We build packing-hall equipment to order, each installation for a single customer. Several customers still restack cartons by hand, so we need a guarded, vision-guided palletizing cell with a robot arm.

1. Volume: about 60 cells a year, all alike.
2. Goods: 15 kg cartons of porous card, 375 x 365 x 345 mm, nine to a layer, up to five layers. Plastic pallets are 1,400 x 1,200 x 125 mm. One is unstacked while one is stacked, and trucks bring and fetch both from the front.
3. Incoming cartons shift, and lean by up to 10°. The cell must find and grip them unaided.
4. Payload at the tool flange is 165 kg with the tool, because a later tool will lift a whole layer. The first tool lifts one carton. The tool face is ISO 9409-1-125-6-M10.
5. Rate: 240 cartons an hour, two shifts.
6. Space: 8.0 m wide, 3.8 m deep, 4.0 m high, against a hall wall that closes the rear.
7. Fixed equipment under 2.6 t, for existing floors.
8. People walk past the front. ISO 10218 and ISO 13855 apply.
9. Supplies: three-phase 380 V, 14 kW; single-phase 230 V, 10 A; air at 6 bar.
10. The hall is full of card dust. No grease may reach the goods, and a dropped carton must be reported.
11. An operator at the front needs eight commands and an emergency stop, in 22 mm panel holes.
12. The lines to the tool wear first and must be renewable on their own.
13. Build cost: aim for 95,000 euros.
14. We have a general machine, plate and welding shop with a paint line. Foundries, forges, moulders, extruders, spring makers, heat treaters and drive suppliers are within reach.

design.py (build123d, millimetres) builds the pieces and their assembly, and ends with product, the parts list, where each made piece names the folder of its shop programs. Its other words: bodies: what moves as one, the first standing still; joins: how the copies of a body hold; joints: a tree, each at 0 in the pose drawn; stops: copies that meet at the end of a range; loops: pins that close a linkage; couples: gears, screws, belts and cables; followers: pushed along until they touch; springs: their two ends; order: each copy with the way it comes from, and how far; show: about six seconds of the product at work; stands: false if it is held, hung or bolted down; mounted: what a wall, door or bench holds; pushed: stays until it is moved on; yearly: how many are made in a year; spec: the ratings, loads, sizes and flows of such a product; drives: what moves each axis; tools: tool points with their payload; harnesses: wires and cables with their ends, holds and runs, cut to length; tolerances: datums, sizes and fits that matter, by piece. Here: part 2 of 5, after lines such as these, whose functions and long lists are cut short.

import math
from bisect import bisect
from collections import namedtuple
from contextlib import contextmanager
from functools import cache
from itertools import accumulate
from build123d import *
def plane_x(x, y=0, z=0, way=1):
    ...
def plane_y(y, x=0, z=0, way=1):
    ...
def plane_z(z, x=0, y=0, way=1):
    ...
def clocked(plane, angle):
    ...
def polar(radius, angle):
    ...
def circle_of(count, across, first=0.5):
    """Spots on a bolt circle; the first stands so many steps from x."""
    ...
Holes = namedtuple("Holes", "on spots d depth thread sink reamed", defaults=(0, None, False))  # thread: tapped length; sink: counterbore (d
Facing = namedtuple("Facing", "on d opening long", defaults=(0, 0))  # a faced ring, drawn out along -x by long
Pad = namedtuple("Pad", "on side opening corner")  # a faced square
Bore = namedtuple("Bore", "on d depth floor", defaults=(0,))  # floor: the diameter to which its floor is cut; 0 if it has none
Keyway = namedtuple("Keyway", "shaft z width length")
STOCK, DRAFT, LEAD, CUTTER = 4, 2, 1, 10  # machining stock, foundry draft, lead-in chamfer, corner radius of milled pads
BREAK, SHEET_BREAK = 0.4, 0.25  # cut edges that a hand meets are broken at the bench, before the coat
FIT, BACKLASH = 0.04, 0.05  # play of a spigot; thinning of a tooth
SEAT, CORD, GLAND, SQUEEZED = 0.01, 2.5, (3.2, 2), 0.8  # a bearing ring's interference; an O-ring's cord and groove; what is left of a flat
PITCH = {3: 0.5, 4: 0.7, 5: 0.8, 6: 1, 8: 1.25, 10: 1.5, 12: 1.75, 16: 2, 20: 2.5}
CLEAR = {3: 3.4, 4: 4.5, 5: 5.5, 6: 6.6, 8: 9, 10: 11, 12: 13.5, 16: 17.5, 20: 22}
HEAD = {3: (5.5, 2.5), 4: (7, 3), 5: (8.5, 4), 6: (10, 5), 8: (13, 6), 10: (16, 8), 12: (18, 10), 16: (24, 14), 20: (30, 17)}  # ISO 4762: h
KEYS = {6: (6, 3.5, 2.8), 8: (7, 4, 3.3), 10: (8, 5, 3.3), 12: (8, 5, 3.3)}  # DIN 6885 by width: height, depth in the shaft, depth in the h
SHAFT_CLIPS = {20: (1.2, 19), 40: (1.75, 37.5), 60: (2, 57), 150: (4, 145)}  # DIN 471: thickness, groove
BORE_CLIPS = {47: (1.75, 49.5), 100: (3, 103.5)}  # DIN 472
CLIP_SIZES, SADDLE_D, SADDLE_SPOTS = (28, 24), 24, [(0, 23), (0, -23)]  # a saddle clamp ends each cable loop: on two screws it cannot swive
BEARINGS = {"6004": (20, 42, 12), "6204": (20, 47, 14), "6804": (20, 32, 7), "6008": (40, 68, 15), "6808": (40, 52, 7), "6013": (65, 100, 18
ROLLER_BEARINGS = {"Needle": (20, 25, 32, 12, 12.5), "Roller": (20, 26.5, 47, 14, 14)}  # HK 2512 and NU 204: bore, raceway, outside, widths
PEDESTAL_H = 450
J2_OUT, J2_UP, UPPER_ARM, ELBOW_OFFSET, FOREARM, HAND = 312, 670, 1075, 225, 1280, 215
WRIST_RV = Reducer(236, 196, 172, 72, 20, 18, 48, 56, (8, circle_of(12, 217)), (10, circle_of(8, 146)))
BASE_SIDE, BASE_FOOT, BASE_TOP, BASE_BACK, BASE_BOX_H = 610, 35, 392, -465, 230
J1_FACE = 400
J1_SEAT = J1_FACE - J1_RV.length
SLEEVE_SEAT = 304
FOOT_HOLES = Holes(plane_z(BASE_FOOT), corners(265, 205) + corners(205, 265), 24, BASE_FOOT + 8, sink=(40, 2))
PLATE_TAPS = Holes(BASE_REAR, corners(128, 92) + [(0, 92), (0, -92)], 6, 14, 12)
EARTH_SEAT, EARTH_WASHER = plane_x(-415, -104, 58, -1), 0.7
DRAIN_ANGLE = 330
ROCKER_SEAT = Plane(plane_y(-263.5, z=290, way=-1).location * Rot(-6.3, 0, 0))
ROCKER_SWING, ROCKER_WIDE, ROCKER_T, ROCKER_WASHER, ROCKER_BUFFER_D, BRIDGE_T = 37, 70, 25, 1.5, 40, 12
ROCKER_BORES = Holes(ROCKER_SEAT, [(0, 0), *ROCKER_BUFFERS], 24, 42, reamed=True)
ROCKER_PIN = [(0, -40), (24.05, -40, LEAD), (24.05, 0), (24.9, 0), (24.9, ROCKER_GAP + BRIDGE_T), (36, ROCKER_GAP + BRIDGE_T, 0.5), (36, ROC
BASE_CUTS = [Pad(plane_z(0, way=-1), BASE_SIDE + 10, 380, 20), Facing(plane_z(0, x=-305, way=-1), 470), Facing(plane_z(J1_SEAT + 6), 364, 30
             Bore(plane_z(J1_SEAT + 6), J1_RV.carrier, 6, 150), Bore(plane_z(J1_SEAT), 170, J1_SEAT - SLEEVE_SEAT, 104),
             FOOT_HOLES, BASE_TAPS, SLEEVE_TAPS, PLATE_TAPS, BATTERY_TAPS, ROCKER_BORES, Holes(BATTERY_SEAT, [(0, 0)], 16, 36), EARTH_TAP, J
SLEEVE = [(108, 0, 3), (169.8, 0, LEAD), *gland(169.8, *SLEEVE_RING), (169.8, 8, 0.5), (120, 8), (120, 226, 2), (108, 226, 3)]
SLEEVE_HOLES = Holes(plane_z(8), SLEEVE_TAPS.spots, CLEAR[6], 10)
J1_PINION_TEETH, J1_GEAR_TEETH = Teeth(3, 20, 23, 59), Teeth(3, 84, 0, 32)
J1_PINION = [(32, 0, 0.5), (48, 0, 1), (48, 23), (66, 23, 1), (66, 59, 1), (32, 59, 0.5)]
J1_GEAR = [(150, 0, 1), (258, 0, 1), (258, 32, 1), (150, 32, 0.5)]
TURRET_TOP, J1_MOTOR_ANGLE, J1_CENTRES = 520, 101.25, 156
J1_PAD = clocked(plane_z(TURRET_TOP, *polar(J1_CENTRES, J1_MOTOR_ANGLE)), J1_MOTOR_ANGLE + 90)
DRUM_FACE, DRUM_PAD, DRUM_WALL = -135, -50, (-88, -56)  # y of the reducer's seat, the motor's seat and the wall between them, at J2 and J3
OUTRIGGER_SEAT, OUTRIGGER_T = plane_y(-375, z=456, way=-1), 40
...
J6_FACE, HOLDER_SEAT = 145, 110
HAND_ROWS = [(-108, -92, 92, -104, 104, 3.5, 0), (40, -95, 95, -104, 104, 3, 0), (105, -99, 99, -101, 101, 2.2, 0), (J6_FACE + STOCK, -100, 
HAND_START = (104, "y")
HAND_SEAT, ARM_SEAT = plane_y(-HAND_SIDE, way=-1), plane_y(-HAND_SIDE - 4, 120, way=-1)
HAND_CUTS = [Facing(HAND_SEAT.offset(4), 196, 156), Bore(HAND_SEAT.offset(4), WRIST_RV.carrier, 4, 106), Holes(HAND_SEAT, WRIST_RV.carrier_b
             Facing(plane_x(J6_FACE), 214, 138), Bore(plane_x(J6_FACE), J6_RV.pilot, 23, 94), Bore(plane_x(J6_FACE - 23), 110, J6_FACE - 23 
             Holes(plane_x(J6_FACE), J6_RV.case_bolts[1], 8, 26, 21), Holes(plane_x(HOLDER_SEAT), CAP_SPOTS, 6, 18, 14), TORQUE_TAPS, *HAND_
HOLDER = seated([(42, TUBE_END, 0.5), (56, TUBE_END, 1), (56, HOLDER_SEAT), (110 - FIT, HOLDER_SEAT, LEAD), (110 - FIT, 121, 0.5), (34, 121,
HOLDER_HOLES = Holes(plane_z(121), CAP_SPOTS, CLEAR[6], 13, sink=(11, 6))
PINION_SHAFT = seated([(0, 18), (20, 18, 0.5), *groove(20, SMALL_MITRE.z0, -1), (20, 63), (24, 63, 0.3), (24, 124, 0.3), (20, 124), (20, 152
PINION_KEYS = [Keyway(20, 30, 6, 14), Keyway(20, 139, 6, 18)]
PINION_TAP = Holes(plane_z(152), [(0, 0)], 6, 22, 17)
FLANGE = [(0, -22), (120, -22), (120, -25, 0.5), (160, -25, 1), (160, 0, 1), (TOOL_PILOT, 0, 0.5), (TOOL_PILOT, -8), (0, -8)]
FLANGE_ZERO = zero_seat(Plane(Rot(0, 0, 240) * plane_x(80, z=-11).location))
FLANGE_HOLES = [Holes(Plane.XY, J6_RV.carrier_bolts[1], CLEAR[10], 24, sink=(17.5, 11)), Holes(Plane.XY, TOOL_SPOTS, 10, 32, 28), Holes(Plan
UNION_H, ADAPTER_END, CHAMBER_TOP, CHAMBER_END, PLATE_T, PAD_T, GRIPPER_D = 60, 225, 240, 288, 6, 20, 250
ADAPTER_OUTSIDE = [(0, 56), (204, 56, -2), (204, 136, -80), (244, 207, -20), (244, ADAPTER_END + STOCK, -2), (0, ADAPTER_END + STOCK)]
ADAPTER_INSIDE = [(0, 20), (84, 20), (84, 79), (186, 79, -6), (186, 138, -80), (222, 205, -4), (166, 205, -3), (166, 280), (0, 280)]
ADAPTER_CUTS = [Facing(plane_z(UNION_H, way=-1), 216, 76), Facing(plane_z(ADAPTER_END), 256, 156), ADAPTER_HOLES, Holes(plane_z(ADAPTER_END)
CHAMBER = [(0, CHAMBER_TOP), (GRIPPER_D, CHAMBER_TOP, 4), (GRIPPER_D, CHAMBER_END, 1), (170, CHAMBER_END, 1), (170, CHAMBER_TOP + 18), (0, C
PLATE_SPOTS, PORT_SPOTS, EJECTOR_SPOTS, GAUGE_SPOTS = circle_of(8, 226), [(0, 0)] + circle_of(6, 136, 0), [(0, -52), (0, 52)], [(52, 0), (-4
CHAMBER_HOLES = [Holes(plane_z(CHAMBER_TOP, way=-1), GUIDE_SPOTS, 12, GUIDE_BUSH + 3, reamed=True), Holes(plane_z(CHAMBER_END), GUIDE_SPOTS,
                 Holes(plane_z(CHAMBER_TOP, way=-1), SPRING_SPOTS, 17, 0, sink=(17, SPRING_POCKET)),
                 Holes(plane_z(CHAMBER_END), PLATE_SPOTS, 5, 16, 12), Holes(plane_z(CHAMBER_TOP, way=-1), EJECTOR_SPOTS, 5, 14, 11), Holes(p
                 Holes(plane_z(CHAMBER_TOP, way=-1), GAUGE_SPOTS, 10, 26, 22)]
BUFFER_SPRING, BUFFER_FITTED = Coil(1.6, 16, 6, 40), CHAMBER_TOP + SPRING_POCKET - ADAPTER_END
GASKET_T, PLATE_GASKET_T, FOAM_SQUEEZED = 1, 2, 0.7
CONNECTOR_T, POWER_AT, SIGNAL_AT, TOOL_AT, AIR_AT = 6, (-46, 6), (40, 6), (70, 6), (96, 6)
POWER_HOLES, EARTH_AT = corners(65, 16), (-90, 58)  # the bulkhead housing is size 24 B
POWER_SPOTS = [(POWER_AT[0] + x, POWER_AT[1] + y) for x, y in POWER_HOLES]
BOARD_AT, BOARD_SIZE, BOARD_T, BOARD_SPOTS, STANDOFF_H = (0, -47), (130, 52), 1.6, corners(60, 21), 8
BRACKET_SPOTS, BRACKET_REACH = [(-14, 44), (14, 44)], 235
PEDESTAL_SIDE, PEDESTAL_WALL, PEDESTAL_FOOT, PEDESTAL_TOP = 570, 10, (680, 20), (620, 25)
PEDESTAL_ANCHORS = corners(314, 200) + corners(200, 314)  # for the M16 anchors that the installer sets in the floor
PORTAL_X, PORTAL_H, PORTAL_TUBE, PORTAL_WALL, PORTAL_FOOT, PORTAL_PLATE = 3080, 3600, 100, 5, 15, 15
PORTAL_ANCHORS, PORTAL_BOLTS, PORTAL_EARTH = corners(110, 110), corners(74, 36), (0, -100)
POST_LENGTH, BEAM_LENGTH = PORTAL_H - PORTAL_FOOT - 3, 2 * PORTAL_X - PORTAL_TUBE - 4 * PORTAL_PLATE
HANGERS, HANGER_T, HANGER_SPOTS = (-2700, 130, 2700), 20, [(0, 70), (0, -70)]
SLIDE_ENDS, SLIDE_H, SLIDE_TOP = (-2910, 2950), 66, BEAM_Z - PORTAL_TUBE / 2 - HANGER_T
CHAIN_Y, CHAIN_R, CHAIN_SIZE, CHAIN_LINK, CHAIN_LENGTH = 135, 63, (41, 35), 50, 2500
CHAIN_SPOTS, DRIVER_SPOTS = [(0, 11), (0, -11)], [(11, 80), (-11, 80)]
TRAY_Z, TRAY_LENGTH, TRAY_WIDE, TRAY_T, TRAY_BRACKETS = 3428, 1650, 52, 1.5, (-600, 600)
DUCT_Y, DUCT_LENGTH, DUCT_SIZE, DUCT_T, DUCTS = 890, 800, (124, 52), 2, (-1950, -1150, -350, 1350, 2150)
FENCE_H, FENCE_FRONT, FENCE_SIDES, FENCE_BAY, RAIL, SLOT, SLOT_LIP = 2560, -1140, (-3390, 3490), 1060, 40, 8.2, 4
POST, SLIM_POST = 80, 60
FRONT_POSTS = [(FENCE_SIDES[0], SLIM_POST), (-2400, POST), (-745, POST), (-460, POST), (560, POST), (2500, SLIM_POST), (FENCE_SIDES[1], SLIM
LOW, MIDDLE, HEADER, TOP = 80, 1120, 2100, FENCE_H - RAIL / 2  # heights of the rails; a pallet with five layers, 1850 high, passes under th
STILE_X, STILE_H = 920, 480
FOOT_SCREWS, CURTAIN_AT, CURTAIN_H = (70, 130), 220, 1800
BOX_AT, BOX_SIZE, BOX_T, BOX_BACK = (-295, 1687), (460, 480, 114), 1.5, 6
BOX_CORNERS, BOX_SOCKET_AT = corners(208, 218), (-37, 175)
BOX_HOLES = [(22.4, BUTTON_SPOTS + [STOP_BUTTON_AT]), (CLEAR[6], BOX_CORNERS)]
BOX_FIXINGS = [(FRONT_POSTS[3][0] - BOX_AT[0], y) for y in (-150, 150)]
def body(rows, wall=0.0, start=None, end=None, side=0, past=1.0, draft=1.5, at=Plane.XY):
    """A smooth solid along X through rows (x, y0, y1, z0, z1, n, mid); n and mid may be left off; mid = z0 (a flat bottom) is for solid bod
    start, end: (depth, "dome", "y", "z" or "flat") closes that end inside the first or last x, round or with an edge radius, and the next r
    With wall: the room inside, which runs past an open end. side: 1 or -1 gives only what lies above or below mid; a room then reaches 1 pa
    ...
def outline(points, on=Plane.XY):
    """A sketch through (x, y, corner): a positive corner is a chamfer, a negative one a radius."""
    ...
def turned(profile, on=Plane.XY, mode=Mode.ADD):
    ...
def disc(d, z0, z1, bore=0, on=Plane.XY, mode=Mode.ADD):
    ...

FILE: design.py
def block(x0, x1, y0, y1, z0, z1, mode=Mode.ADD):
    with Locations(((x0 + x1) / 2, (y0 + y1) / 2, (z0 + z1) / 2)):
        Box(abs(x1 - x0), abs(y1 - y0), abs(z1 - z0), mode=mode)


def oblong(x0, x1, y0, y1, corner=0):
    return [(x0, y0, corner), (x1, y0, corner), (x1, y1, corner), (x0, y1, corner)]


def prism(points, on, height, taper=0, mode=Mode.ADD):
    extrude(outline(points, on), abs(height), dir=on.z_dir * math.copysign(1, height), taper=taper, mode=mode)


def stadium(d, long, on):
    """A circle at the origin, drawn out along -x."""
    with BuildSketch(on) as sketch:
        with Locations((-long / 2, 0)):
            SlotCenterToCenter(long, d)
    return sketch.sketch


def drill_size(holes):
    return round(holes.d - PITCH[holes.d] + 0.001, 1) if holes.thread else holes.d - 0.3 if holes.reamed else holes.d


def cutter(cut):
    """The metal that a machined feature takes away, about its own origin."""
    with BuildPart() as tool:
        if isinstance(cut, Pad):
            prism(oblong(-cut.side / 2, cut.side / 2, -cut.side / 2, cut.side / 2, -cut.corner), Plane.XY, 2 * STOCK)
        elif isinstance(cut, Facing) and cut.long:
            extrude(stadium(cut.d, cut.long, Plane.XY), 2 * STOCK)
        elif isinstance(cut, Facing):
            disc(cut.d, 0, 2 * STOCK)
        elif isinstance(cut, Bore):
            turned([(0, -cut.depth), (cut.d, -cut.depth), (cut.d, -LEAD), (cut.d + 2 * LEAD + 1, 0.5), (0, 0.5)])
        else:
            core, (wide, deep) = drill_size(cut), cut.sink or (cut.d, 0)
            steps = [(cut.d, -cut.thread), (core, -cut.thread)] if cut.thread else [(cut.d, -cut.depth)] * cut.reamed
            mouth = [(0, 3), (wide, 3), (wide, -deep)] if cut.sink else [(0, 1), (wide, 1)]
            hole = [(cut.d, -deep)] * bool(cut.sink) + steps + [(core, -cut.depth), (0, -cut.depth - (0.3 if cut.reamed else 0.18) * core)] if cut.depth else [(0, -deep)]
            turned(mouth + hole)
    return tool.part


def machine(*cuts):
    for cut in cuts:
        tool = cutter(cut)
        add([cut.on.location * Pos(*spot) * tool for spot in getattr(cut, "spots", [(0, 0)])], mode=Mode.SUBTRACT)


def square_edges(builder):
    """The outside edges at which two faces meet at about a right angle."""
    sides = {}
    for face in builder.faces():
        for edge in face.edges():
            sides.setdefault(edge, []).append(face.normal_at(edge @ 0.5))
    solid = builder.solid()
    return [edge for edge, (a, *b) in sides.items() if b and a.dot(b[0]) < 0.5 and not solid.is_inside(edge @ 0.5 + (a - b[0]) / 10)]


def break_edges(builder, *on, size=BREAK):
    """Chamfers all square edges, or only the outermost rim that lies on each of the planes."""
    rims = [[face.outer_wire() for face in builder.faces().filter_by(plane) if abs(plane.to_local_coords(face.center()).Z) < 0.01] for plane in on]
    chamfer([edge for wires in rims for edge in max(wires, key=lambda wire: wire.length).edges()] or square_edges(builder), size)


def key_sketch(key, on):
    with BuildSketch(on) as sketch:
        SlotOverall(key.length, key.width, rotation=90)
    return sketch.sketch


def key_seat(key):
    return plane_x(key.shaft / 2 - KEYS[key.width][1], z=key.z)


def keyseats(keys):
    for key in keys:
        extrude(key_sketch(key, key_seat(key)), KEYS[key.width][0], mode=Mode.SUBTRACT)


def hub_keyway(bore, width, z0, z1):
    block(0, bore / 2 + KEYS[width][2], -width / 2, width / 2, z0, z1, Mode.SUBTRACT)


def flank(module, count):
    """Radius and half the tooth's angle, from root to tip, of a 20 degree involute."""
    pitch = module * count / 2
    base, root = pitch * math.cos(math.radians(20)), pitch - 1.25 * module
    roll = lambda r: math.tan(a := math.acos(min(base / r, 1))) - a
    radii = [root + 2.25 * module * k / 6 for k in range(7)]
    return [(r, math.degrees((math.pi * module / 2 - BACKLASH) / (2 * pitch) + roll(pitch) - roll(r))) for r in radii]


def cut_teeth(teeth):
    """Spur teeth, one of them on +x."""
    side = flank(teeth.module, teeth.count)
    rise, fall = [polar(r, a) for r, a in side], [polar(r, 360 / teeth.count - a) for r, a in side]
    with BuildSketch(Plane.XY.offset(teeth.z0)) as gaps:
        with BuildSketch(mode=Mode.PRIVATE) as gap:
            with BuildLine():
                Spline(*rise)
                Spline(*fall)
                Line(rise[0], fall[0])
                Polyline(rise[-1], Vector(rise[-1]) * 2 - Vector(rise[-2]), Vector(fall[-1]) * 2 - Vector(fall[-2]), fall[-1])
            make_face()
        with PolarLocations(0, teeth.count):
            add(gap.sketch)
    extrude(gaps.sketch, teeth.z1 - teeth.z0, dir=(0, 0, 1), mode=Mode.SUBTRACT)


# ---- Castings: each has its skin with the machining stock, the room that its cores leave, and its machined features.
def drum_room(x, z, mouth, well_d=(304, 320)):
    """The reducer's pocket and the motor's well of J2 or J3, with their core prints."""
    pocket, well = DRUM_WALL
    turned([(0, -180), (307, -180), (307, pocket, -3), (106, pocket), (106, DRUM_PAD + STOCK), (236, DRUM_PAD + STOCK), (240, well), (well_d[0], well, -5), (well_d[1], mouth), (well_d[1], mouth + 40), (0, mouth + 40)], plane_y(0, x, z))


@cache
def base_skin():
    half = BASE_SIDE / 2
    with BuildPart() as skin:
        prism(oblong(-half, half, -half, half, -30), plane_z(-STOCK), BASE_FOOT + STOCK, DRAFT)
        turned([(0, 20), (582, 20), (500, BASE_TOP, -6), (0, BASE_TOP)])
        prism(oblong(BASE_BACK, -180, -162, 162, -16), plane_z(-STOCK), BASE_BOX_H + STOCK, DRAFT)
        prism([(-146, -265), (146, -265), (136, -24, -20), (30, 34, -20), (-30, 34, -20), (-136, -24, -20)], ROCKER_SEAT, -56)
        for angle in (45, 135, 225, 315):  # gussets between the foot bolts
            loft([outline(oblong(200, 400, -14, 14, -8), clocked(plane_z(30), angle)), outline(oblong(200, 262, -9, 9, -8), clocked(plane_z(250), angle))])
    return skin.part


@cache
def base_room():
    with BuildPart() as room:
        turned([(0, -50), (554, -50), (554, 30), (498, 282, -20), (112, 282, -6), (112, SLEEVE_SEAT + STOCK), (162, SLEEVE_SEAT + STOCK), (162, J1_SEAT + STOCK), (312, J1_SEAT + STOCK),
                (312, J1_SEAT + 10), (352, J1_SEAT + 10), (356, 310, -6), (462, 310, -8), (466, BASE_TOP), (464, BASE_TOP + 40), (0, BASE_TOP + 40)])
        prism(oblong(-140, 140, 16, 208, -16), plane_x(-440), 260)
        prism(oblong(-112, 112, 38, 194, -12), plane_x(-510), 100)
        for spot in ROCKER_BORES.spots:
            turned([(0, -56), (48, -56, -6), (56, 0), (0, 0)], Plane(ROCKER_SEAT.location * Pos(*spot)), Mode.SUBTRACT)
        prism(oblong(-50, 13, -13, 50, -8), EARTH_SEAT, -22, mode=Mode.SUBTRACT)
        prism([(140, 290), (270, 256), (270, 290)], Plane(Rot(0, 0, DRAIN_ANGLE) * plane_y(16, way=-1).location), 32, mode=Mode.SUBTRACT)  # rib under the drain
    return room.part


def make_base():
    with BuildPart() as base:
        add(base_skin())
        add(base_room(), mode=Mode.SUBTRACT)
        machine(*BASE_CUTS)
        break_edges(base, Plane.XY)
    return base.part


@cache
def turret_skin():
    cheek = [(100, 425), (262, 410, -30), (440, 530), (312, 700), (114, 700), (98, 600, -80)]
    with BuildPart() as skin:
        turned([(0, 396), (462, 396), (468, 404), (570, 406, -5), (570, 457, -10), (340, 464, -14), (316, 508, -14), (0, 512)])
        prism([(-160, 0, -60), (-100, -100, -40), (84, -100, -20), (108, 0), (94, 222, -50), (36, 274, -50), (-92, 268, -50), (-152, 212, -50)], plane_z(430), 84)
        disc(238, -20, STOCK, on=J1_PAD)
        disc(178, 500, TURRET_TOP + STOCK)
        turned([(0, DRUM_FACE - STOCK), (400, DRUM_FACE - STOCK), (412, 0), (404, 70, -200), (380, 115, -14), (0, 115)], plane_y(0, J2_OUT, J2_UP))
        for side in (122, -96):
            prism(cheek, plane_y(0, way=-1), side, DRAFT)
        loft([outline(oblong(128, 158, 440, 640, -10), plane_y(80, way=-1)), outline(oblong(133, 153, 445, 468, -8), plane_y(228, way=-1))])  # rib on the motors' side
        prism(oblong(-110, 110, 398, 516, -22), plane_y(-90, way=-1), STOCK - 90 - OUTRIGGER_SEAT.origin.Y, 1.2)  # beam, flange and shelf for the balancer's outrigger
        prism([(60, -55, -10), (294, -55, -18), (294, 4, -18), (232, 16, -80), (170, 58, -30), (60, 58, -10)], OUTRIGGER_SEAT.offset(-52), 52 + STOCK, DRAFT)
        prism([(90, -100), (90, -340), (276, -340), (244, -100, -20)], plane_z(403), 22)
        prism(TURRET_LUG, plane_y(TURRET_LUG_AT[1], way=-1), TURRET_LUG_AT[1] - TURRET_LUG_AT[0])
        for side in (30, -34):  # rail for the harness clips
            prism(oblong(192, 368, 800, CLIP_RAIL.origin.Z, -8), plane_y(0, way=-1), side)
    return skin.part


@cache
def turret_room():
    with BuildPart() as room:
        turned([(0, 350), (382, 350), (382, 433, -3), (284, 435, -8), (278, 491, -10), (180, 491), (168, 495), (130, 495, -4), (130, 512), (142, 512), (142, 570), (0, 570)])
        turned([(0, -89), (136, -89, -3), (136, -22, -8), (106, -22), (106, 50), (0, 50)], J1_PAD)
        prism([(162, 464, -6), (290, 464, -4), (290, 481, -4), (206, 512, -60), (150, 570, -60), (124, 630, -3), (120, 524, -8), (162, 516, -10)], plane_y(74, way=-1), 250)
        prism([(-58, -324, -20), (58, -324, -20), (66, -166, -20), (-66, -166, -20)], plane_z(454), 106)
        drum_room(J2_OUT, J2_UP, 115, (336, 342))
        prism(oblong(-52, 52, -320, -256, -20), plane_z(360), 150)
    return room.part


def make_turret():
    with BuildPart() as turret:
        add(turret_skin())
        add(turret_room(), mode=Mode.SUBTRACT)
        machine(*TURRET_CUTS)
        break_edges(turret, plane_z(J1_FACE), J1_PAD, OUTRIGGER_SEAT, J2_DRUM["seat"].on)
    return turret.part


@cache
def hub_pockets(d, boss):
    """Three pockets for the carrier's bolts, between ribs round a boss."""
    with BuildPart() as pockets:
        turned([(boss + 10, HUB_FLOOR, -6), (d - 50, HUB_FLOOR, -5), (d - 40, 170), (0, 170), (0, HUB_H), (boss, HUB_H, -6)])
        for angle in (0, 120, 240):
            prism([(-15, 20), (15, 20), (10, 104, -6), (-10, 104, -6)], Plane(Rot(0, 0, angle) * plane_x(0).location), d / 2, mode=Mode.SUBTRACT)
    return pockets.part


@cache
def upper_arm_skin():
    with BuildPart() as skin:
        add(body(ARM_ROWS, draft=DRAFT))
        for hub, d in ARM_HUBS:
            turned([(0, 3), (136, 3), (140, -STOCK), (246, -STOCK), (247, -10), (284, -10), (288, 2), (d - 5, 2, -8), (d, ARM_PARTING), (d - 5, HUB_H, -12), (0, HUB_H)], hub)
            prism(STOP_LUG, hub.offset(12), -12 - STOP_PROUD, DRAFT / 2)
        turned([(0, -70), (146, -70), (126, STOCK), (0, STOCK)], ARM_PIN_SEAT)
        for x in ARM_WINDOWS:  # rims of the core windows
            prism(oblong(-76, 76, -52, 52, -48), plane_z(WINDOW_TOP - 16, x), 16, 5)
        for seat in ARM_CLIP_SEATS[:2]:
            turned([(0, -36), (42, -36), (36, 0, -3), (0, 0)], seat)
    return skin.part


@cache
def upper_arm_room():
    with BuildPart() as room:
        add(body(ARM_ROWS, ARM_WALL, draft=DRAFT))
        for hub, d in ARM_HUBS:
            disc(d + 4, -20, 200, on=hub, mode=Mode.SUBTRACT)
        for seat in ARM_CLIP_SEATS[:2]:
            disc(30, -26, 0, on=seat, mode=Mode.SUBTRACT)
        for x in ARM_WINDOWS:
            prism(oblong(-52, 52, -40, 40, -36), plane_z(110, x), 90, DRAFT)
        turned([(0, -90), (104, -90), (98, -40, -10), (0, -40)], ARM_PIN_SEAT)
        for (hub, d), boss in zip(ARM_HUBS, HUB_BOSSES):
            add(hub.location * hub_pockets(d, boss))
            turned([(0, -50), (66, -50), (58, 88, -12), (0, 88)], hub)
            turned([(0, 0), (64, 0), (56, 70, -10), (0, 70)], Plane(hub.location * Pos(STOP_RADIUS, 0)), mode=Mode.SUBTRACT)  # root of the stop lug
    return room.part


def make_upper_arm():
    with BuildPart() as arm:
        add(upper_arm_skin())
        add(upper_arm_room(), mode=Mode.SUBTRACT)
        machine(*ARM_CUTS)
        break_edges(arm, ARM_PIN_SEAT)
    return arm.part


@cache
def elbow_skin():
    along = plane_x(0, 0, ELBOW_OFFSET)
    web = [(100, -140), (186, -30, -120), (250, 70, -60), (340, 100), (300, 200), (100, 150)]
    with BuildPart() as skin:
        turned([(0, DRUM_FACE - STOCK), (372, DRUM_FACE - STOCK), (380, 0), (368, 130, -10), (0, 130)], plane_y(0))
        turned([(0, 171), (282, 171, -6), (312, 215, -40), (308, 345, -40), (282, 384, -10), (282, ELBOW_FRONT + STOCK), (0, ELBOW_FRONT + STOCK)], along)
        add(body(WING_ROWS, draft=DRAFT, at=plane_y(0, 0, ELBOW_OFFSET)))
        for side in (1, -1):
            prism(web, plane_y(0, way=-1), 84 * side, DRAFT)
            prism(oblong(MIDDLE_PAD - STOCK - 1, 190, 120, ELBOW_OFFSET + 68), plane_y(0, way=-1), 66 * side, 1.2)
            prism(oblong(306, 366, 350, 402, -22), plane_y(0, way=-1), 24 * side, DRAFT)
            prism(oblong(LUGS[1] - 11, LUGS[1] + 11, 350, LUG_TOP, -4), plane_y(0, way=-1), 40 * side)
        for reach in (172, -40):  # the rear lug runs on to carry the harness clip
            prism(oblong(LUGS[0] - 12, LUGS[0] + 12, 320, LUG_TOP - 6, -6), plane_y(0, way=-1), reach)
    return skin.part


@cache
def elbow_room():
    with BuildPart() as room:
        drum_room(0, 0, 130)
        block(-120, 120, -70, 94, 132, 200, Mode.SUBTRACT)  # floor of the J6 motor's trough
        prism(oblong(-78, 78, 147, 304, -12), plane_x(MIDDLE_PAD - STOCK), -240)
        turned([(0, 80), (102, 80), (102, 191, -4), (240, 191, -3), (274, 230, -20), (272, 335, -20), (232, 366, -10), (232, 450), (0, 450)], plane_x(0, 0, ELBOW_OFFSET))
        for axis in ("J4", "J5"):
            turned([(0, -146), (40, -146, -8), (102, -108, -16), (102, 40), (0, 40)], WRIST_PADS[axis])
        prism([(174, 4, -3), (222, 66, -4), (174, 84, -8), (158, 152, -6), (114, 152, -6), (114, 130, -6), (152, 82, -60)], plane_y(52, way=-1), 106)
        for side in (1, -1):
            prism([(196, 26, -3), (236, 82, -3), (168, 100, -3)], plane_y(44 * side, way=-1), -96 * side)
    return room.part


def make_elbow_housing():
    with BuildPart() as elbow:
        add(elbow_skin())
        add(elbow_room(), mode=Mode.SUBTRACT)
        machine(*ELBOW_CUTS)
        break_edges(elbow, J3_DRUM["seat"].on, ELBOW_MOUTH)
    return elbow.part


def make_forearm_tube():
    with BuildPart() as tube:
        turned(FOREARM_OUTSIDE)
        for cut in (FOREARM_INSIDE, *FOREARM_TURNED):
            turned(cut, mode=Mode.SUBTRACT)
        chamfer([edge for edge in square_edges(tube) if edge.radius >= WRIST_RV.pilot / 2 and edge.center().Z >= ELBOW_FRONT - 0.01], BREAK)
        machine(*FOREARM_HOLES)
    return tube.part


@cache
def wrist_skin():
    inner, outer = CHEEK_IN + 3, CHEEK_OUT - 3
    with BuildPart() as skin:
        extrude(stadium(CHEEK_D, CHEEK_LONG, plane_y(inner + 10, way=-1)), 100)
        prism([(outer, -125), (inner, -125), (inner + 3, 0), (inner, 125), (outer, 125), (outer - 3, 0)], plane_x(-400), 550, mode=Mode.INTERSECT)
        add(body(TRUNK_ROWS, end=TRUNK_END, draft=DRAFT))
        with BuildSketch(plane_y(60, CROSS)) as drop:  # the raised teardrop round the cap
            Circle(68)
            Polygon((-190, -22), (-16, -66), (-16, 66), (-190, 22), align=None)
        extrude(drop.sketch, HAND_SIDE + STOCK - 60)
    return skin.part


@cache
def wrist_room():
    with BuildPart() as room:
        add(body(TRUNK_ROWS, 15, end=TRUNK_END, draft=DRAFT))
        block(-388, -150, -144, 72, -130, 130, Mode.INTERSECT)
        turned([(0, -60), (107, -60), (107, STOCK), (164, STOCK), (164, 16), (204, 16), (206, 90), (0, 90)], WRIST_REAR)
        turned([(0, -200), (107, -200), (107, 0), (58, 0), (58, 150), (0, 150)], plane_y(0, CROSS))
        extrude(stadium(180, -CROSS, plane_y(-CARTRIDGE_SEAT - STOCK, way=-1)), 90)
        turned([(0, -200), (166, -200), (166, CHEEK_IN - 17), (188, CHEEK_IN - 17), (188, -110), (0, -110)], plane_y(0))
    return room.part


def make_wrist_body():
    with BuildPart() as wrist:
        add(wrist_skin())
        add(wrist_room(), mode=Mode.SUBTRACT)
        machine(*WRIST_CUTS)
        break_edges(wrist, CHEEK_FACE)
    return wrist.part


@cache
def cheek_cover_skin():
    with BuildPart() as skin:
        extrude(stadium(CHEEK_D, CHEEK_LONG, plane_z(-STOCK)), 10 + STOCK, taper=DRAFT)
        extrude(stadium(194, CHEEK_LONG, plane_z(10)), 28, taper=6)
        fillet(skin.edges().group_by(Axis.Z)[-1], 14)
        for x in COVER_CLAMPS.values():
            prism(oblong(x - 12, x + 12, -34, 34, -8), plane_z(34), COVER_TAPS.on.origin.Z - 34, 2 * DRAFT)
    return skin.part


@cache
def cheek_cover_room():
    with BuildPart() as room:
        extrude(stadium(188, CHEEK_LONG, plane_z(-30)), 61, taper=6)
        fillet(room.edges().group_by(Axis.Z)[-1], 8)
    return room.part


def make_cheek_cover():
    with BuildPart() as cover:
        add(cheek_cover_skin())
        add(cheek_cover_room(), mode=Mode.SUBTRACT)
        machine(*COVER_CUTS)
        break_edges(cover, Plane.XY)
    return cover.part


@cache
def hand_skin():
    with BuildPart() as skin:
        add(body(HAND_ROWS, start=HAND_START, draft=DRAFT))
        turned([(0, -HAND_SIDE - 8), (186, -HAND_SIDE - 8), (190, -40), (0, -40)], plane_y(0))
        prism(oblong(-64, 84, -62, 62, -34), plane_y(50), HAND_SIDE + STOCK - 50)
        prism(oblong(-22, 22, -18, 18, -6), ARM_SEAT, -20)  # for the feed-through's torque arm
        for side in (1, -1):  # a pocket in each shoulder behind the reducer's seat
            extrude(outline(oblong(74, 110, 54, 94, -8), plane_z(66 * side)), 40, dir=(0, 0, side), taper=-DRAFT, mode=Mode.SUBTRACT)
    return skin.part


@cache
def hand_room():
    with BuildPart() as room:
        turned([(0, -150), (164, -150), (164, -HAND_SIDE - STOCK), (114, -HAND_SIDE - STOCK), (110, -88, -5), (44, -88), (44, -70), (164, -66, -24), (164, 68, -30), (58, 68), (58, 150), (0, 150)], plane_y(0))
        turned([(0, 0), (130, 0), (130, 87, -10), (70, 87), (70, HOLDER_SEAT + STOCK), (102, HOLDER_SEAT + STOCK), (102, 126), (148, 126), (148, 190), (0, 190)], plane_x(0))
    return room.part


def make_tilting_housing():
    with BuildPart() as housing:
        add(hand_skin())
        add(hand_room(), mode=Mode.SUBTRACT)
        machine(*HAND_CUTS)
        break_edges(housing, HAND_CUTS[0].on)
    return housing.part


@cache
def adapter_room():
    with BuildPart() as room:
        turned(ADAPTER_INSIDE)
        prism(oblong(-72, 72, 143, 204, -8), plane_x(40), 120)  # the window
    return room.part


def make_gripper_adapter():
    with BuildPart() as adapter:
        turned(ADAPTER_OUTSIDE)
        add(adapter_room(), mode=Mode.SUBTRACT)
        machine(*ADAPTER_CUTS)
        break_edges(adapter, plane_z(UNION_H), plane_z(ADAPTER_END))
    return adapter.part


# ---- Turned pieces and gears
def lathe_piece(profile, *holes, keys=()):
    with BuildPart() as piece:
        turned(profile)
        machine(*holes)
        keyseats(keys)
    return piece.part


def spur_gear(blank, teeth, key=0):
    """The teeth are hobbed last, in steel tempered to 320 HB, so no quench distorts them; their flanks bear 620 MPa at the drives' peaks,
    of 750 allowed. Case-hardened teeth would need a tooth grinder"""
    with BuildPart() as gear:
        turned(blank)
        cut_teeth(teeth)
        if key:
            hub_keyway(blank[0][0], key, 0, blank[-1][1])
    return gear.part


def make_cable_sleeve():
    return lathe_piece(SLEEVE, SLEEVE_HOLES)


def make_j1_pinion():
    return spur_gear(J1_PINION, J1_PINION_TEETH, 10)


def make_j1_centre_gear():
    return spur_gear(J1_GEAR, J1_GEAR_TEETH, 10)


def make_balancer_can():
    return lathe_piece(CAN)


def make_balancer_head():
    return lathe_piece(CAN_HEAD, CAN_PORTS)


def make_balancer_gland():
    return lathe_piece(CAN_GLAND, CAN_HOLES)


def make_balancer_piston():
    return lathe_piece(PISTON, PISTON_VENTS)


def make_balancer_rod():
    return lathe_piece(ROD, ROD_TAP)


def make_balancer_pin():
    return lathe_piece(PIN, PIN_HOLES)


def make_support_pin():
    return lathe_piece(SUPPORT_PIN, PIN_HOLES)


def make_wrist_pinion():
    return spur_gear(WRIST_PINION, PINION_TEETH, 8)


def make_j4_wheel():
    return spur_gear(J4_WHEEL, WHEEL_TEETH, 8)


def make_j5_wheel():
    return spur_gear(J5_WHEEL, WHEEL_TEETH, 12)


def make_j4_shaft():
    return lathe_piece(J4_SHAFT, keys=J4_KEYS)

def make_j5_shaft():
    return lathe_piece(J5_SHAFT, keys=J5_KEYS)


def make_j6_shaft():
    return lathe_piece(J6_SHAFT, keys=J6_KEYS)


def make_bearing_cartridge():
    return lathe_piece(CARTRIDGE, CARTRIDGE_HOLES)


def make_bearing_spacer():
    return lathe_piece(BEARING_SPACER)


def make_j5_cross_tube():
    return lathe_piece(CROSS_TUBE, keys=CROSS_TUBE_KEYS)


def make_j6_cross_shaft():
    return lathe_piece(CROSS_SHAFT, keys=CROSS_KEYS)


def make_j6_pivot_shaft():
    return lathe_piece(PIVOT_SHAFT, keys=CROSS_KEYS)


def make_j5_cross_gear():
    return spur_gear(CROSS_GEAR, SPUR_TEETH, 12)


def make_j5_input_gear():
    return spur_gear(J5_GEAR, SPUR_TEETH, 8)


def make_j6_gear():
    return spur_gear(J6_GEAR, J6_TEETH, 6)


def make_idler_gear():
    return spur_gear(IDLER_GEAR, SPUR_TEETH)


def make_j6_idler_gear():
    return spur_gear(J6_IDLER_GEAR, J6_IDLER_TEETH)


def make_rocker_pin():
    return lathe_piece(ROCKER_PIN)


def make_idler_pin():
    return lathe_piece(IDLER_PIN, IDLER_PIN_HOLES)


def make_idler_spacer():
    return lathe_piece(IDLER_SPACER)


def make_bearing_cap():
    return lathe_piece(CAP, CAP_HOLES)


def make_pinion_holder():
    return lathe_piece(HOLDER, HOLDER_HOLES)


def make_j6_pinion_shaft():
    return lathe_piece(PINION_SHAFT, PINION_TAP, keys=PINION_KEYS)


def make_tool_flange():
    return lathe_piece(FLANGE, *FLANGE_HOLES, FLANGE_ZERO)


def make_j4_coupling():
    with BuildPart() as coupling:
        turned(J4_COUPLING)
        hub_keyway(60, 8, 0, J4_COUPLING[-1][1])
    return coupling.part


def make_ring(bore, d, height):
    with BuildPart() as ring:
        disc(d, 0, height, bore)
    return ring.part


def spring_piece(coil, fitted):
    return make_ring(coil.d - 2 * coil.wire, coil.d, fitted)


def make_balancer_spring():
    return spring_piece(OUTER_SPRING, SPRING_FITTED)


def make_inner_spring():
    return spring_piece(INNER_SPRING, SPRING_FITTED - SPRING_STEP)


def make_core_spring():
    return spring_piece(CORE_SPRING, SPRING_FITTED - 2 * SPRING_STEP)


def make_buffer_spring():
    return spring_piece(BUFFER_SPRING, BUFFER_FITTED)


def make_vacuum_chamber():
    return lathe_piece(CHAMBER, *CHAMBER_HOLES)


# ---- Pieces cut from sheet and plate
Plate = namedtuple("Plate", "edge t holes windows drilled", defaults=((), (), ()))  # holes: (d, spots) that the torch cuts
Angle = namedtuple("Angle", "width t foot leg foot_holes leg_holes")  # the foot runs along +y and the leg along +z from the outer corner
Folded = namedtuple("Folded", "length t path holes")  # path: the corners (y, z) of the sheet's middle line; holes: (a level side, d, spots)


def centred(w, h, corner=0, at=(0, 0)):
    return oblong(at[0] - w / 2, at[0] + w / 2, at[1] - h / 2, at[1] + h / 2, corner)


def tapped_through(t, spots, size):
    return Holes(plane_z(t), spots, size, t + 4 * PITCH[size], t + 2 * PITCH[size])


OUTRIGGER_PIN = plane_z(OUTRIGGER_T, J2_OUT, J2_UP + BALANCER_CRANK - OUTRIGGER_SEAT.origin.Z)
OUTRIGGER_AXIS = (J2_OUT, J2_UP - OUTRIGGER_SEAT.origin.Z)
OUTRIGGER = Plate([(-108, -54, -20), (294, -54, -20), (424, 196, -100), (392, 340, -50), (340, 416, -40), (262, 402, -60), (-108, 58, -20)], OUTRIGGER_T, [(SUPPORT_BEARING[1] - 6, [OUTRIGGER_AXIS])],
                  drilled=[Holes(plane_z(OUTRIGGER_T), OUTRIGGER_TAPS.spots, CLEAR[20], OUTRIGGER_T + 2), Holes(OUTRIGGER_PIN, PIN_SPOTS, 12, OUTRIGGER_T + 8, 28), Bore(OUTRIGGER_PIN, 40, 8, 1),
                           OUTRIGGER_DOWELS._replace(on=plane_z(OUTRIGGER_T), depth=OUTRIGGER_T + 4), Bore(plane_z(OUTRIGGER_T, *OUTRIGGER_AXIS), SUPPORT_BEARING[1] + 2 * SEAT, OUTRIGGER_T + 0.5)])
COLLAR = Plate(COLLAR_D, COLLAR_T, [(CAN_BORE + 0.4, [(0, 0)])], drilled=[tapped_through(COLLAR_T, CAN_SPOTS, 8)])
EYE_TAIL = plane_x(EYE_REACH, 0, EYE_T / 2)
EYE = Plate([(-EYE_D / 2, -EYE_D / 2, -46), (20, -EYE_D / 2, -46), (EYE_REACH + 3, -22), (EYE_REACH + 3, 22), (20, EYE_D / 2, -46), (-EYE_D / 2, EYE_D / 2, -46)], EYE_T, [(56, [(0, 0)])],
            drilled=[Bore(plane_z(EYE_T), EYE_BEARING[2] - 3 * SEAT, (EYE_T + EYE_BEARING[3]) / 2, 50), Facing(EYE_TAIL, 76), Holes(EYE_TAIL, [(0, 0)], 20, 38, 34)])
ROCKER = Plate([(side * x, y, corner) for side in (1, -1) for x, y, corner in [(ROCKER_WIDE / 2, -135, -15), (ROCKER_WIDE / 2, 10, -60), (11, 105, -8)][::side]], ROCKER_T,
               drilled=[Holes(plane_z(ROCKER_T), [(0, 0)], 25, ROCKER_T + 4, reamed=True)])  # its heavy tail keeps it upright
ROCKER_BRIDGE = Plate([(side * x, y, corner) for side in (1, -1) for x, y, corner in [(20, -34, -40), (118, -80, -22), (138, -34, -22), (12, 26, -24)][::side]], BRIDGE_T,
                      drilled=[Holes(plane_z(BRIDGE_T), ROCKER_BORES.spots, 25, BRIDGE_T + 4, reamed=True)])
STOP_BUFFER = Plate(oblong(STOP_INNER, STOP_OUTER, -STOP_T, 0, -2), STOP_PAD)  # it cushions a slow overrun, and is renewed after a crash
WINDOW_LID = Plate(centred(146, 98, -45), 2, [(CLEAR[5], LID_SPOTS)])
CHEEK_GASKET = Plate(oblong(-CHEEK_LONG - 119, 119, -119, 119, -118), GASKET_T, [(CLEAR[6], COVER_SPOTS)], [oblong(CROSS - 91, 91, -91, 91, -90)])
CONNECTOR_PLATE = Plate(centred(280, 208, -8), CONNECTOR_T, [(CLEAR[6], PLATE_TAPS.spots), (20.5, [SIGNAL_AT]), (16.5, [TOOL_AT, AIR_AT])], [centred(112, 36, -2, POWER_AT)],
                        [tapped_through(CONNECTOR_T, [EARTH_AT], 6), tapped_through(CONNECTOR_T, POWER_SPOTS, 4), tapped_through(CONNECTOR_T, BRACKET_SPOTS, 5), tapped_through(CONNECTOR_T, [(BOARD_AT[0] + x, BOARD_AT[1] + y) for x, y in BOARD_SPOTS], 3)])
CONNECTOR_GASKET = Plate(CONNECTOR_PLATE.edge, PLATE_GASKET_T, CONNECTOR_PLATE.holes[:1], [centred(228, 160, -12)])
HARNESS_BRACKET = Angle(50, 4, 40, BRACKET_REACH + 15, (CLEAR[5], [(x, 24) for x, _ in BRACKET_SPOTS]), (CLEAR[6], [(12, BRACKET_REACH)]))
HUB_BRACKET = Angle(66, 4, 42, 105, (CLEAR[8], [(18, 26), (-18, 26)]), (CLEAR[6], [(x, 90) for _, x in SADDLE_SPOTS]))
DRESS_SEAT, DRESS_CLAMP = 35, 175  # from the sockets' wall to the screws in the elbow, and to the conduit's clamp
DRESS_BRACKET = Angle(66, 4, DRESS_CLAMP + 14, 48, (CLEAR[6], [(x, y) for y in (DRESS_SEAT, DRESS_CLAMP) for _, x in SADDLE_SPOTS]), (16.5, [(14, 30), (-14, 30)]))
CHAMBER_GASKET = Plate(GRIPPER_D - 4, GASKET_T, [(CLEAR[5], PLATE_SPOTS), (172, [(0, 0)])])
VALVE_PLATE = Plate(GRIPPER_D, PLATE_T, [(CLEAR[5] + 0.5, PLATE_SPOTS)], drilled=[tapped_through(PLATE_T, PORT_SPOTS + GAUGE_SPOTS[1:], 10)])
# One cell under each valve, 237 cm2 in all: 830 N at the 0.35 bar that porous card leaves, against 220 N for a 15 kg carton at 1.5 g.
FOAM_CELL = [(29, -11, -3), (86, -44, -6), (97, -16, -30), (97, 16, -30), (86, 44, -6), (29, 11, -3)]
FOAM_PAD = Plate(GRIPPER_D + 10, PAD_T, [(38, PORT_SPOTS[:1]), (15, PLATE_SPOTS)], [[(*tuple((Rot(0, 0, 60 * k) * Pos(x, y)).position)[:2], corner) for x, y, corner in FOAM_CELL] for k in range(6)])
PEDESTAL_BASE = Plate(centred(PEDESTAL_FOOT[0], PEDESTAL_FOOT[0], -20), PEDESTAL_FOOT[1], [(18, PEDESTAL_ANCHORS), (400, [(0, 0)])])
PEDESTAL_DECK = Plate(centred(PEDESTAL_TOP[0], PEDESTAL_TOP[0], -20), PEDESTAL_TOP[1], [(300, [(0, 0)])], drilled=[tapped_through(PEDESTAL_TOP[1], FOOT_HOLES.spots, 20)])
PEDESTAL_PANEL = Plate(oblong(-PEDESTAL_SIDE / 2, PEDESTAL_SIDE / 2 - PEDESTAL_WALL, PEDESTAL_FOOT[1], PEDESTAL_H - PEDESTAL_TOP[1]), PEDESTAL_WALL)
PORTAL_SOLE = Plate(centred(280, 280, -15), PORTAL_FOOT, [(18, PORTAL_ANCHORS), (30, [(0, 0)])], drilled=[tapped_through(PORTAL_FOOT, [PORTAL_EARTH], 6)])
PORTAL_CAP = Plate(centred(PORTAL_TUBE, PORTAL_TUBE, -10), 3)
POST_PLATE = Plate(centred(190, 120, -6), PORTAL_PLATE, drilled=[tapped_through(PORTAL_PLATE, PORTAL_BOLTS, 12)])
BEAM_PLATE = Plate(centred(190, 120, -6), PORTAL_PLATE, [(CLEAR[12], PORTAL_BOLTS), (20, [(0, 0)])])
HANGER = Plate(centred(60, 180, -6), HANGER_T, drilled=[tapped_through(HANGER_T, HANGER_SPOTS, 10)])
TRAY_BRACKET = Plate([(PORTAL_TUBE / 2, 150), (PORTAL_TUBE / 2, 85), (80, -14, -6), (CHAIN_Y + TRAY_WIDE / 2, -14, -4), (CHAIN_Y + TRAY_WIDE / 2, 0), (104, 0, -3), (70, 150, -6)], 8)
CHAIN_TRAY = Folded(TRAY_LENGTH, TRAY_T, [(side * TRAY_WIDE / 2, z) for side in (-1, 1) for z in (TRAY_T / 2, 25)[::side]], [(1, CLEAR[6], CHAIN_SPOTS)])
CARRIAGE_Z = SLIDE_TOP - SLIDE_H - 9
DRIVER_TOP = TRAY_Z + TRAY_T + 2 * CHAIN_R - CARRIAGE_Z
CHAIN_DRIVER = Folded(40, 4, [(68, -2), (CHAIN_Y + 38, -2), (CHAIN_Y + 38, DRIVER_TOP - 2), (CHAIN_Y - 22, DRIVER_TOP - 2)],
                      [(0, CLEAR[6], DRIVER_SPOTS), (2, CLEAR[6], [(x, CHAIN_Y + y) for x, y in CHAIN_SPOTS])])  # reaches round the tray
FLOOR_COVER = Folded(DUCT_LENGTH, DUCT_T, [(side * (DUCT_SIZE[0] / 2 + y), DUCT_T / 2 + z) for side in (-1, 1) for y, z in [(0, DUCT_SIZE[1]), (0, 0), (30, 0)][::side]],
                     [(k, CLEAR[8], [(x, side * (DUCT_SIZE[0] / 2 + 18)) for x in (-320, 320)]) for k, side in ((0, -1), (4, 1))])
POST_FOOT = Angle(56, 10, 90, 155, (13, [(0, 58)]), (CLEAR[8], [(0, z) for z in FOOT_SCREWS]))
BOX_PLATE = Plate(centred(*BOX_SIZE[:2], -4), BOX_BACK, [(CLEAR[8], [(x, y + d) for x, y in BOX_FIXINGS for d in (-30, 30)]), (20.5, [BOX_SOCKET_AT])], drilled=[tapped_through(BOX_BACK, BOX_CORNERS, 6)])
BOX_CORNER = Plate([(22, 22, -12), (-30, 22, -2), (-30, 12), (12, -30), (22, -30, -2)], 5, [(CLEAR[6], [(0, 0)])])
LEGEND = Plate(centred(172, 22, -2), 1.5)


def blank(plate):
    """The flat that the torch cuts; a number as its edge is a diameter."""
    with BuildSketch() as flat:
        add(outline(plate.edge)) if isinstance(plate.edge, list) else Circle(plate.edge / 2)
        for d, spots in plate.holes:
            with Locations(*spots):
                Circle(d / 2, mode=Mode.SUBTRACT)
        for window in plate.windows:
            add(outline(window), mode=Mode.SUBTRACT)
    return flat.sketch


def plate_piece(plate, broken=0):
    with BuildPart() as piece:
        extrude(blank(plate), plate.t, dir=(0, 0, 1))
        if broken:
            break_edges(piece, size=broken)
        machine(*plate.drilled)
    return piece.part


def bent_section(t, foot, leg):
    inside = 1.5 * t
    return [(0, 0, -inside - t), (foot, 0), (foot, t), (t, t, -inside), (t, leg), (0, leg)]


def angle_piece(angle):
    with BuildPart() as piece:
        prism(bent_section(angle.t, angle.foot, angle.leg), plane_x(-angle.width / 2), angle.width)
        machine(Holes(plane_z(angle.t), angle.foot_holes[1], angle.foot_holes[0], angle.t + 1))
        machine(Holes(plane_y(0, way=-1), angle.leg_holes[1], angle.leg_holes[0], angle.t + 1))
    return piece.part


def fold_sides(folded):
    """Where each side of a folded section begins, and the way it runs."""
    return [(Vector(a), (Vector(b) - Vector(a)).normalized()) for a, b in zip(folded.path, folded.path[1:])]


def folded_piece(folded):
    t, sides, edge = folded.t, fold_sides(folded), {1: [], -1: []}
    ways = [Vector(), *(along for _, along in sides), Vector()]
    for corner, before, after in zip(folded.path, ways, ways[1:]):
        turn, both = before.cross(after).Z, before + after
        for face in edge:
            edge[face].append((corner[0] - face * both.Y * t / 2, corner[1] + face * both.X * t / 2, (face * turn / 2 - 2 * abs(turn)) * t))
    with BuildPart() as piece:
        prism(edge[-1] + edge[1][::-1], plane_x(-folded.length / 2), folded.length)
        break_edges(piece, size=SHEET_BREAK)
        for side, d, spots in folded.holes:
            machine(Holes(plane_z(folded.path[side][1] + t / 2), spots, d, t + 1))
    return piece.part


def stop_block_blank():
    with BuildSketch() as flat:
        Circle(STOP_OUTER)
        Circle(STOP_INNER, mode=Mode.SUBTRACT)
        Polygon((0, 0), polar(2 * STOP_OUTER, -STOP_ANGLE), polar(2 * STOP_OUTER, STOP_ANGLE), align=None, mode=Mode.INTERSECT)
    return flat.sketch


def make_stop_block():
    with BuildPart() as stop:
        extrude(stop_block_blank(), STOP_T)
        machine(*STOP_HOLES)
    return stop.part


def make_operator_box():
    (wide, high, deep), bend = BOX_SIZE, 2.5 * BOX_T
    with BuildPart() as shell:
        block(-wide / 2 + bend, wide / 2 - bend, -high / 2 + bend, high / 2 - bend, 0, BOX_T)
        for turn, out, along in ((0, high, wide), (90, wide, high), (180, high, wide), (270, wide, high)):
            prism(bent_section(BOX_T, bend + 1, deep), Plane(Rot(0, 0, turn) * plane_x(bend - along / 2, -out / 2).location), along - 2 * bend)
        break_edges(shell, size=SHEET_BREAK)
        machine(*(Holes(plane_z(0, way=-1), spots, d, 3) for d, spots in BOX_HOLES))
    return shell.part


def make_outrigger():
    return plate_piece(OUTRIGGER, broken=BREAK)


def make_balancer_collar():
    return plate_piece(COLLAR)


def make_balancer_eye():
    return plate_piece(EYE)


def make_connector_gasket():
    return plate_piece(CONNECTOR_GASKET)


def make_stop_rocker():
    return plate_piece(ROCKER)


def make_rocker_bridge():
    return plate_piece(ROCKER_BRIDGE)


def make_stop_pad():
    return plate_piece(STOP_BUFFER)


def make_window_lid():
    return plate_piece(WINDOW_LID)


def make_cheek_gasket():
    return plate_piece(CHEEK_GASKET)


def make_connector_plate():
    return plate_piece(CONNECTOR_PLATE)


def make_chamber_gasket():
    return plate_piece(CHAMBER_GASKET)


def make_valve_plate():
    return plate_piece(VALVE_PLATE)


def make_foam_pad():
    return plate_piece(FOAM_PAD)


def make_pedestal_base():
    return plate_piece(PEDESTAL_BASE, broken=BREAK)


def make_pedestal_deck():
    return plate_piece(PEDESTAL_DECK, broken=BREAK)


def make_pedestal_panel():
    return plate_piece(PEDESTAL_PANEL, broken=SHEET_BREAK)


def make_portal_sole():
    return plate_piece(PORTAL_SOLE, broken=BREAK)


def make_portal_cap():
    return plate_piece(PORTAL_CAP)


def make_post_plate():
    return plate_piece(POST_PLATE)


def make_beam_plate():
    return plate_piece(BEAM_PLATE)


def make_slide_hanger():
    return plate_piece(HANGER)


def make_box_back():
    return plate_piece(BOX_PLATE)


def make_box_corner():
    return plate_piece(BOX_CORNER)


def make_legend_strip():
    return plate_piece(LEGEND)


def make_harness_bracket():
    return angle_piece(HARNESS_BRACKET)


def make_hub_bracket():
    return angle_piece(HUB_BRACKET)


def make_dress_bracket():
    return angle_piece(DRESS_BRACKET)


def make_tray_bracket():
    return plate_piece(TRAY_BRACKET)


def make_chain_tray():
    return folded_piece(CHAIN_TRAY)


def make_chain_driver():
    return folded_piece(CHAIN_DRIVER)


def make_floor_cover():
    return folded_piece(FLOOR_COVER)


def make_post_foot():
    return angle_piece(POST_FOOT)


# ---- Sawn pieces, along z
def portal_tube(length):
    with BuildPart() as tube:
        prism(centred(PORTAL_TUBE, PORTAL_TUBE, -2 * PORTAL_WALL), Plane.XY, length)
        prism(centred(PORTAL_TUBE - 2 * PORTAL_WALL, PORTAL_TUBE - 2 * PORTAL_WALL, -PORTAL_WALL), Plane.XY, length, mode=Mode.SUBTRACT)
    return tube.part


def make_portal_post():
    return portal_tube(POST_LENGTH)


def make_portal_beam():
    return portal_tube(BEAM_LENGTH)


def fence_section(size):
    """The outline and the voids of a square aluminium profile with a T-slot in each side."""
    h, neck = size / 2, SLOT / 2
    round_about = lambda side: [(x * c - y * s, x * s + y * c) for c, s in ((1, 0), (0, 1), (-1, 0), (0, -1)) for x, y in side]
    half = [(h, neck), (h - SLOT_LIP, neck), (h - SLOT_LIP, 8), (h - 9, 8), (h - 12, 5)]
    edge = round_about([(h, 2 - h), *((x, -y) for x, y in half), *half[::-1], (h, h - 2)])
    if size == RAIL:
        cells = round_about([(17.5, 10.5), (17.5, 17.5), (10.5, 17.5), (10.5, 10.5)])
        return edge, [circle_of(16, 6.8)] + [cells[k:k + 4] for k in range(0, 16, 4)]
    return edge, [round_about([(h - 3, 3 - h), (h - 3, -11), (h - 10, -11), (h - 15, -6), (h - 15, 6), (h - 10, 11), (h - 3, 11)])]


def key_holes(size, heights):
    """Cross holes through which a key reaches the rails' screws."""
    return [Holes(plane_x(size / 2), [(0, z) for z in heights], 7, size)]


def rail_taps(bay):
    """A narrow rail's key holes lie behind its neighbours, so it takes slot angles in place of end screws."""
    return [] if bay == "Narrow" else [Holes(on, [(0, 0)], 8, 28, 22) for on in (plane_z(0, way=-1), plane_z(BAYS[bay].width))]


def fence_profile(size, length, holes, open_ends=True):
    edge, voids = fence_section(size)
    with BuildPart() as profile:
        prism(edge, Plane.XY, length)
        for void in voids:
            prism(void, Plane.XY, length, mode=Mode.SUBTRACT)
        if open_ends:
            chamfer(profile.edges().filter_by(Axis.Z, reverse=True), SHEET_BREAK)
        machine(*holes)
    return profile.part


def clear_span(left, right):
    """Where the gap between two uprights (x, size) begins, and its width."""
    return left[0] + left[1] / 2, right[0] - left[0] - (left[1] + right[1]) / 2


STILE = (STILE_X, RAIL)
Bay = namedtuple("Bay", "start width rails low high")
BAYS = {"Left": Bay(*clear_span(*FRONT_POSTS[0:2]), [LOW], 105, 2525), "Left header": Bay(*clear_span(*FRONT_POSTS[1:3]), [HEADER, TOP], HEADER, TOP),
        "Narrow": Bay(*clear_span(*FRONT_POSTS[2:4]), [LOW, MIDDLE, TOP], LOW, TOP), "Middle": Bay(*clear_span(*FRONT_POSTS[3:5]), [LOW, MIDDLE, TOP], LOW, TOP),
        "Wing": Bay(*clear_span(FRONT_POSTS[4], STILE), [], 105, 2525), "Right header": Bay(*clear_span(STILE, FRONT_POSTS[5]), [TOP], HEADER, TOP),
        "Right": Bay(*clear_span(*FRONT_POSTS[5:7]), [LOW], 105, 2525), "Side": Bay(SLIM_POST / 2, FENCE_BAY - SLIM_POST, [], 105, 2525)}
POST_HOLES, SLIM_POST_HOLES, STILE_HOLES = key_holes(POST, (LOW, MIDDLE, HEADER, TOP)), key_holes(SLIM_POST, (LOW, TOP)), key_holes(RAIL, [STILE_H - RAIL / 2])


def make_fence_post():
    return fence_profile(POST, FENCE_H, POST_HOLES)


def make_slim_post():
    return fence_profile(SLIM_POST, FENCE_H, SLIM_POST_HOLES)


def make_header_stile():
    return fence_profile(RAIL, STILE_H, STILE_HOLES)


def make_rail(bay):
    return fence_profile(RAIL, BAYS[bay].width, rail_taps(bay), open_ends=False)


def make_junction_board():
    return plate_piece(Plate(centred(*BOARD_SIZE), BOARD_T, [(3.2, BOARD_SPOTS)]))


# ---- Standard parts
def hexagon(flats, z0, z1, mode=Mode.ADD):
    prism([polar(flats / math.sqrt(3), 60 * k) for k in range(6)], plane_z(z0), z1 - z0, mode=mode)


def make_screw(size, length):
    head, key = HEAD[size]
    with BuildPart() as screw:
        turned([(0, -length), (size, -length, 0.5), (size, 0), (head, 0), (head, size, size / 10), (0, size)])
        hexagon(key, 0.45 * size, size, Mode.SUBTRACT)
    return screw.part


def make_button_screw():
    with BuildPart() as screw:
        turned([(0, -20), (8, -20, 0.5), (8, 0), (14, 0), (14, 1), (7.5, 4.4), (0, 4.4)])
        hexagon(5, 1.5, 4.4, Mode.SUBTRACT)
    return screw.part


def make_plug():
    with BuildPart() as plug:
        turned([(0, -8), (10, -8, 0.5), (10, 0), (14, 0), (14, 3, 0.5), (0, 3)])
        hexagon(5, -2, 3, Mode.SUBTRACT)
    return plug.part


def make_key(width, length):
    with BuildPart() as key:
        extrude(key_sketch(Keyway(0, 0, width, length), Plane.XY), KEYS[width][0])
    return key.part


def make_shaft_circlip(d):
    thick, root = SHAFT_CLIPS[d]
    with BuildPart() as clip:
        disc(root + 3 + 0.12 * d, 0, thick, root)
        block(-d, 0, -0.05 * d, 0.05 * d, 0, thick, Mode.SUBTRACT)
    return clip.part


def make_bore_circlip(d):
    thick, root = BORE_CLIPS[d]
    with BuildPart() as clip:
        disc(root, 0, thick, root - 0.15 * d)
        block(-d, 0, -0.12 * d, 0.12 * d, 0, thick, Mode.SUBTRACT)
    return clip.part


def hoop(across, cord, z, mode=Mode.ADD):
    with Locations((0, 0, z)):
        Torus(across / 2, cord / 2, mode=mode)


def make_hoop(across, cord):
    """An O-ring, or a row of balls in its cage."""
    with BuildPart() as ring:
        hoop(across, cord, 0)
    return ring.part


def face_gland(across, z):
    """An O-ring's groove in the face at z."""
    disc(across + GLAND[0], z - GLAND[1], z + GLAND[1], across - GLAND[0], mode=Mode.SUBTRACT)


def make_ball_row(across, ball):
    return make_hoop(across, ball - 0.06)


def make_bearing(number, part):
    bore, d, wide = BEARINGS[number]
    middle, ball = (bore + d) / 2, (d - bore) / 4
    with BuildPart() as bearing:
        if part == "balls":
            hoop(middle, ball - 0.06, wide / 2)
        else:
            inner, outer = (bore, middle - 0.8 * ball) if part == "inner" else (middle + 0.85 * ball, d)
            disc(outer, 0, wide, inner)
            hoop(middle, ball, wide / 2, Mode.SUBTRACT)
    return bearing.part


def make_roller_bearing(kind):
    """The outer ring with the rollers that its ribs keep, drawn as one"""
    _, raceway, d, wide, _ = ROLLER_BEARINGS[kind]
    rollers, ribs = raceway + FIT, (raceway + d) / 2
    with BuildPart() as bearing:
        turned([(ribs, 0), (d, 0, 0.3), (d, wide, 0.3), (ribs, wide), (ribs, wide - 2), (rollers, wide - 2, 0.5), (rollers, 2, 0.5), (ribs, 2)])
    return bearing.part


def make_inner_ring(kind):
    bore, raceway, _, _, wide = ROLLER_BEARINGS[kind]
    return lathe_piece([(bore, 0, 0.3), (raceway, 0, 0.5), (raceway, wide, 0.5), (bore, wide, 0.3)])


def make_lip_seal(bore, d, wide):
    with BuildPart() as seal:
        turned([(bore + 2, 0), (d, 0), (d, wide, 0.5), (d - 4, wide), (d - 4, 2.5), (bore + 5, 2.5), (bore + 4, wide - 1), (bore, wide - 2)])
    return seal.part


def make_mitre_gear(teeth, bore, hub, key):
    """Straight teeth that run to the apex at the origin, one of them on +x."""
    module, count, front, back = teeth
    pitch, lean = module * count / 2, math.sqrt(0.5)
    heel = lambda rise, f=1: (2 * f * (pitch + rise * lean), f * (pitch - rise * lean))
    toe = front / (pitch + 1.8 * module * lean)
    with BuildPart() as gear:
        turned([(bore, front), heel(-1.8 * module, toe), heel(module, toe), heel(module), heel(-2.5 * module), (hub, heel(-2.5 * module)[1]), (hub, back), (bore, back)])
        side = [polar(r, 180 * lean / count - a) for r, a in flank(module, count / lean)][::2]
        side[-1] = tuple(1.2 * b - 0.2 * a for a, b in zip(*side[-2:]))
        gap = [Vector(pitch + (u - pitch / lean) * lean, v, pitch - (u - pitch / lean) * lean) for u, v in side + [(u, -v) for u, v in side[::-1]]]
        wedge = Solid.make_loft([Wire.make_polygon([p * f for p in gap]) for f in (toe - 0.04, 1.04)], ruled=True)
        add([Rot(0, 0, (k + 0.5) * 360 / count) * wedge for k in range(count)], mode=Mode.SUBTRACT)
        hub_keyway(bore, key, front, back)
    return gear.part


def make_motor_coupling():
    """Two keyed hubs and a steel bellows, which takes 0.2 of offset."""
    folds = [(d, 28 + 2 * k) for k, d in enumerate((36, 44) * 6 + (36,))]
    with BuildPart() as coupling:
        turned([(24, 0), (45, 0, 1), (45, 28), *folds, (45, 52), (45, 75.5, 1), (20, 75.5), (20, 52.5), (34, 52.5), *((d - 2, z) for d, z in folds[::-1]), (24, 28)])
        hub_keyway(24, 8, 0, 28)
        hub_keyway(20, 6, 52.5, 75.5)
    return coupling.part


def make_eye_bearing(part):
    """Its sliding face is a sphere, drawn as a cylinder"""
    bore, sphere, d, outer, inner = EYE_BEARING
    with BuildPart() as ring:
        disc(d, -outer / 2, outer / 2, sphere - 2.94) if part == "outer" else disc(sphere - 3, -inner / 2, inner / 2, bore)
    return ring.part
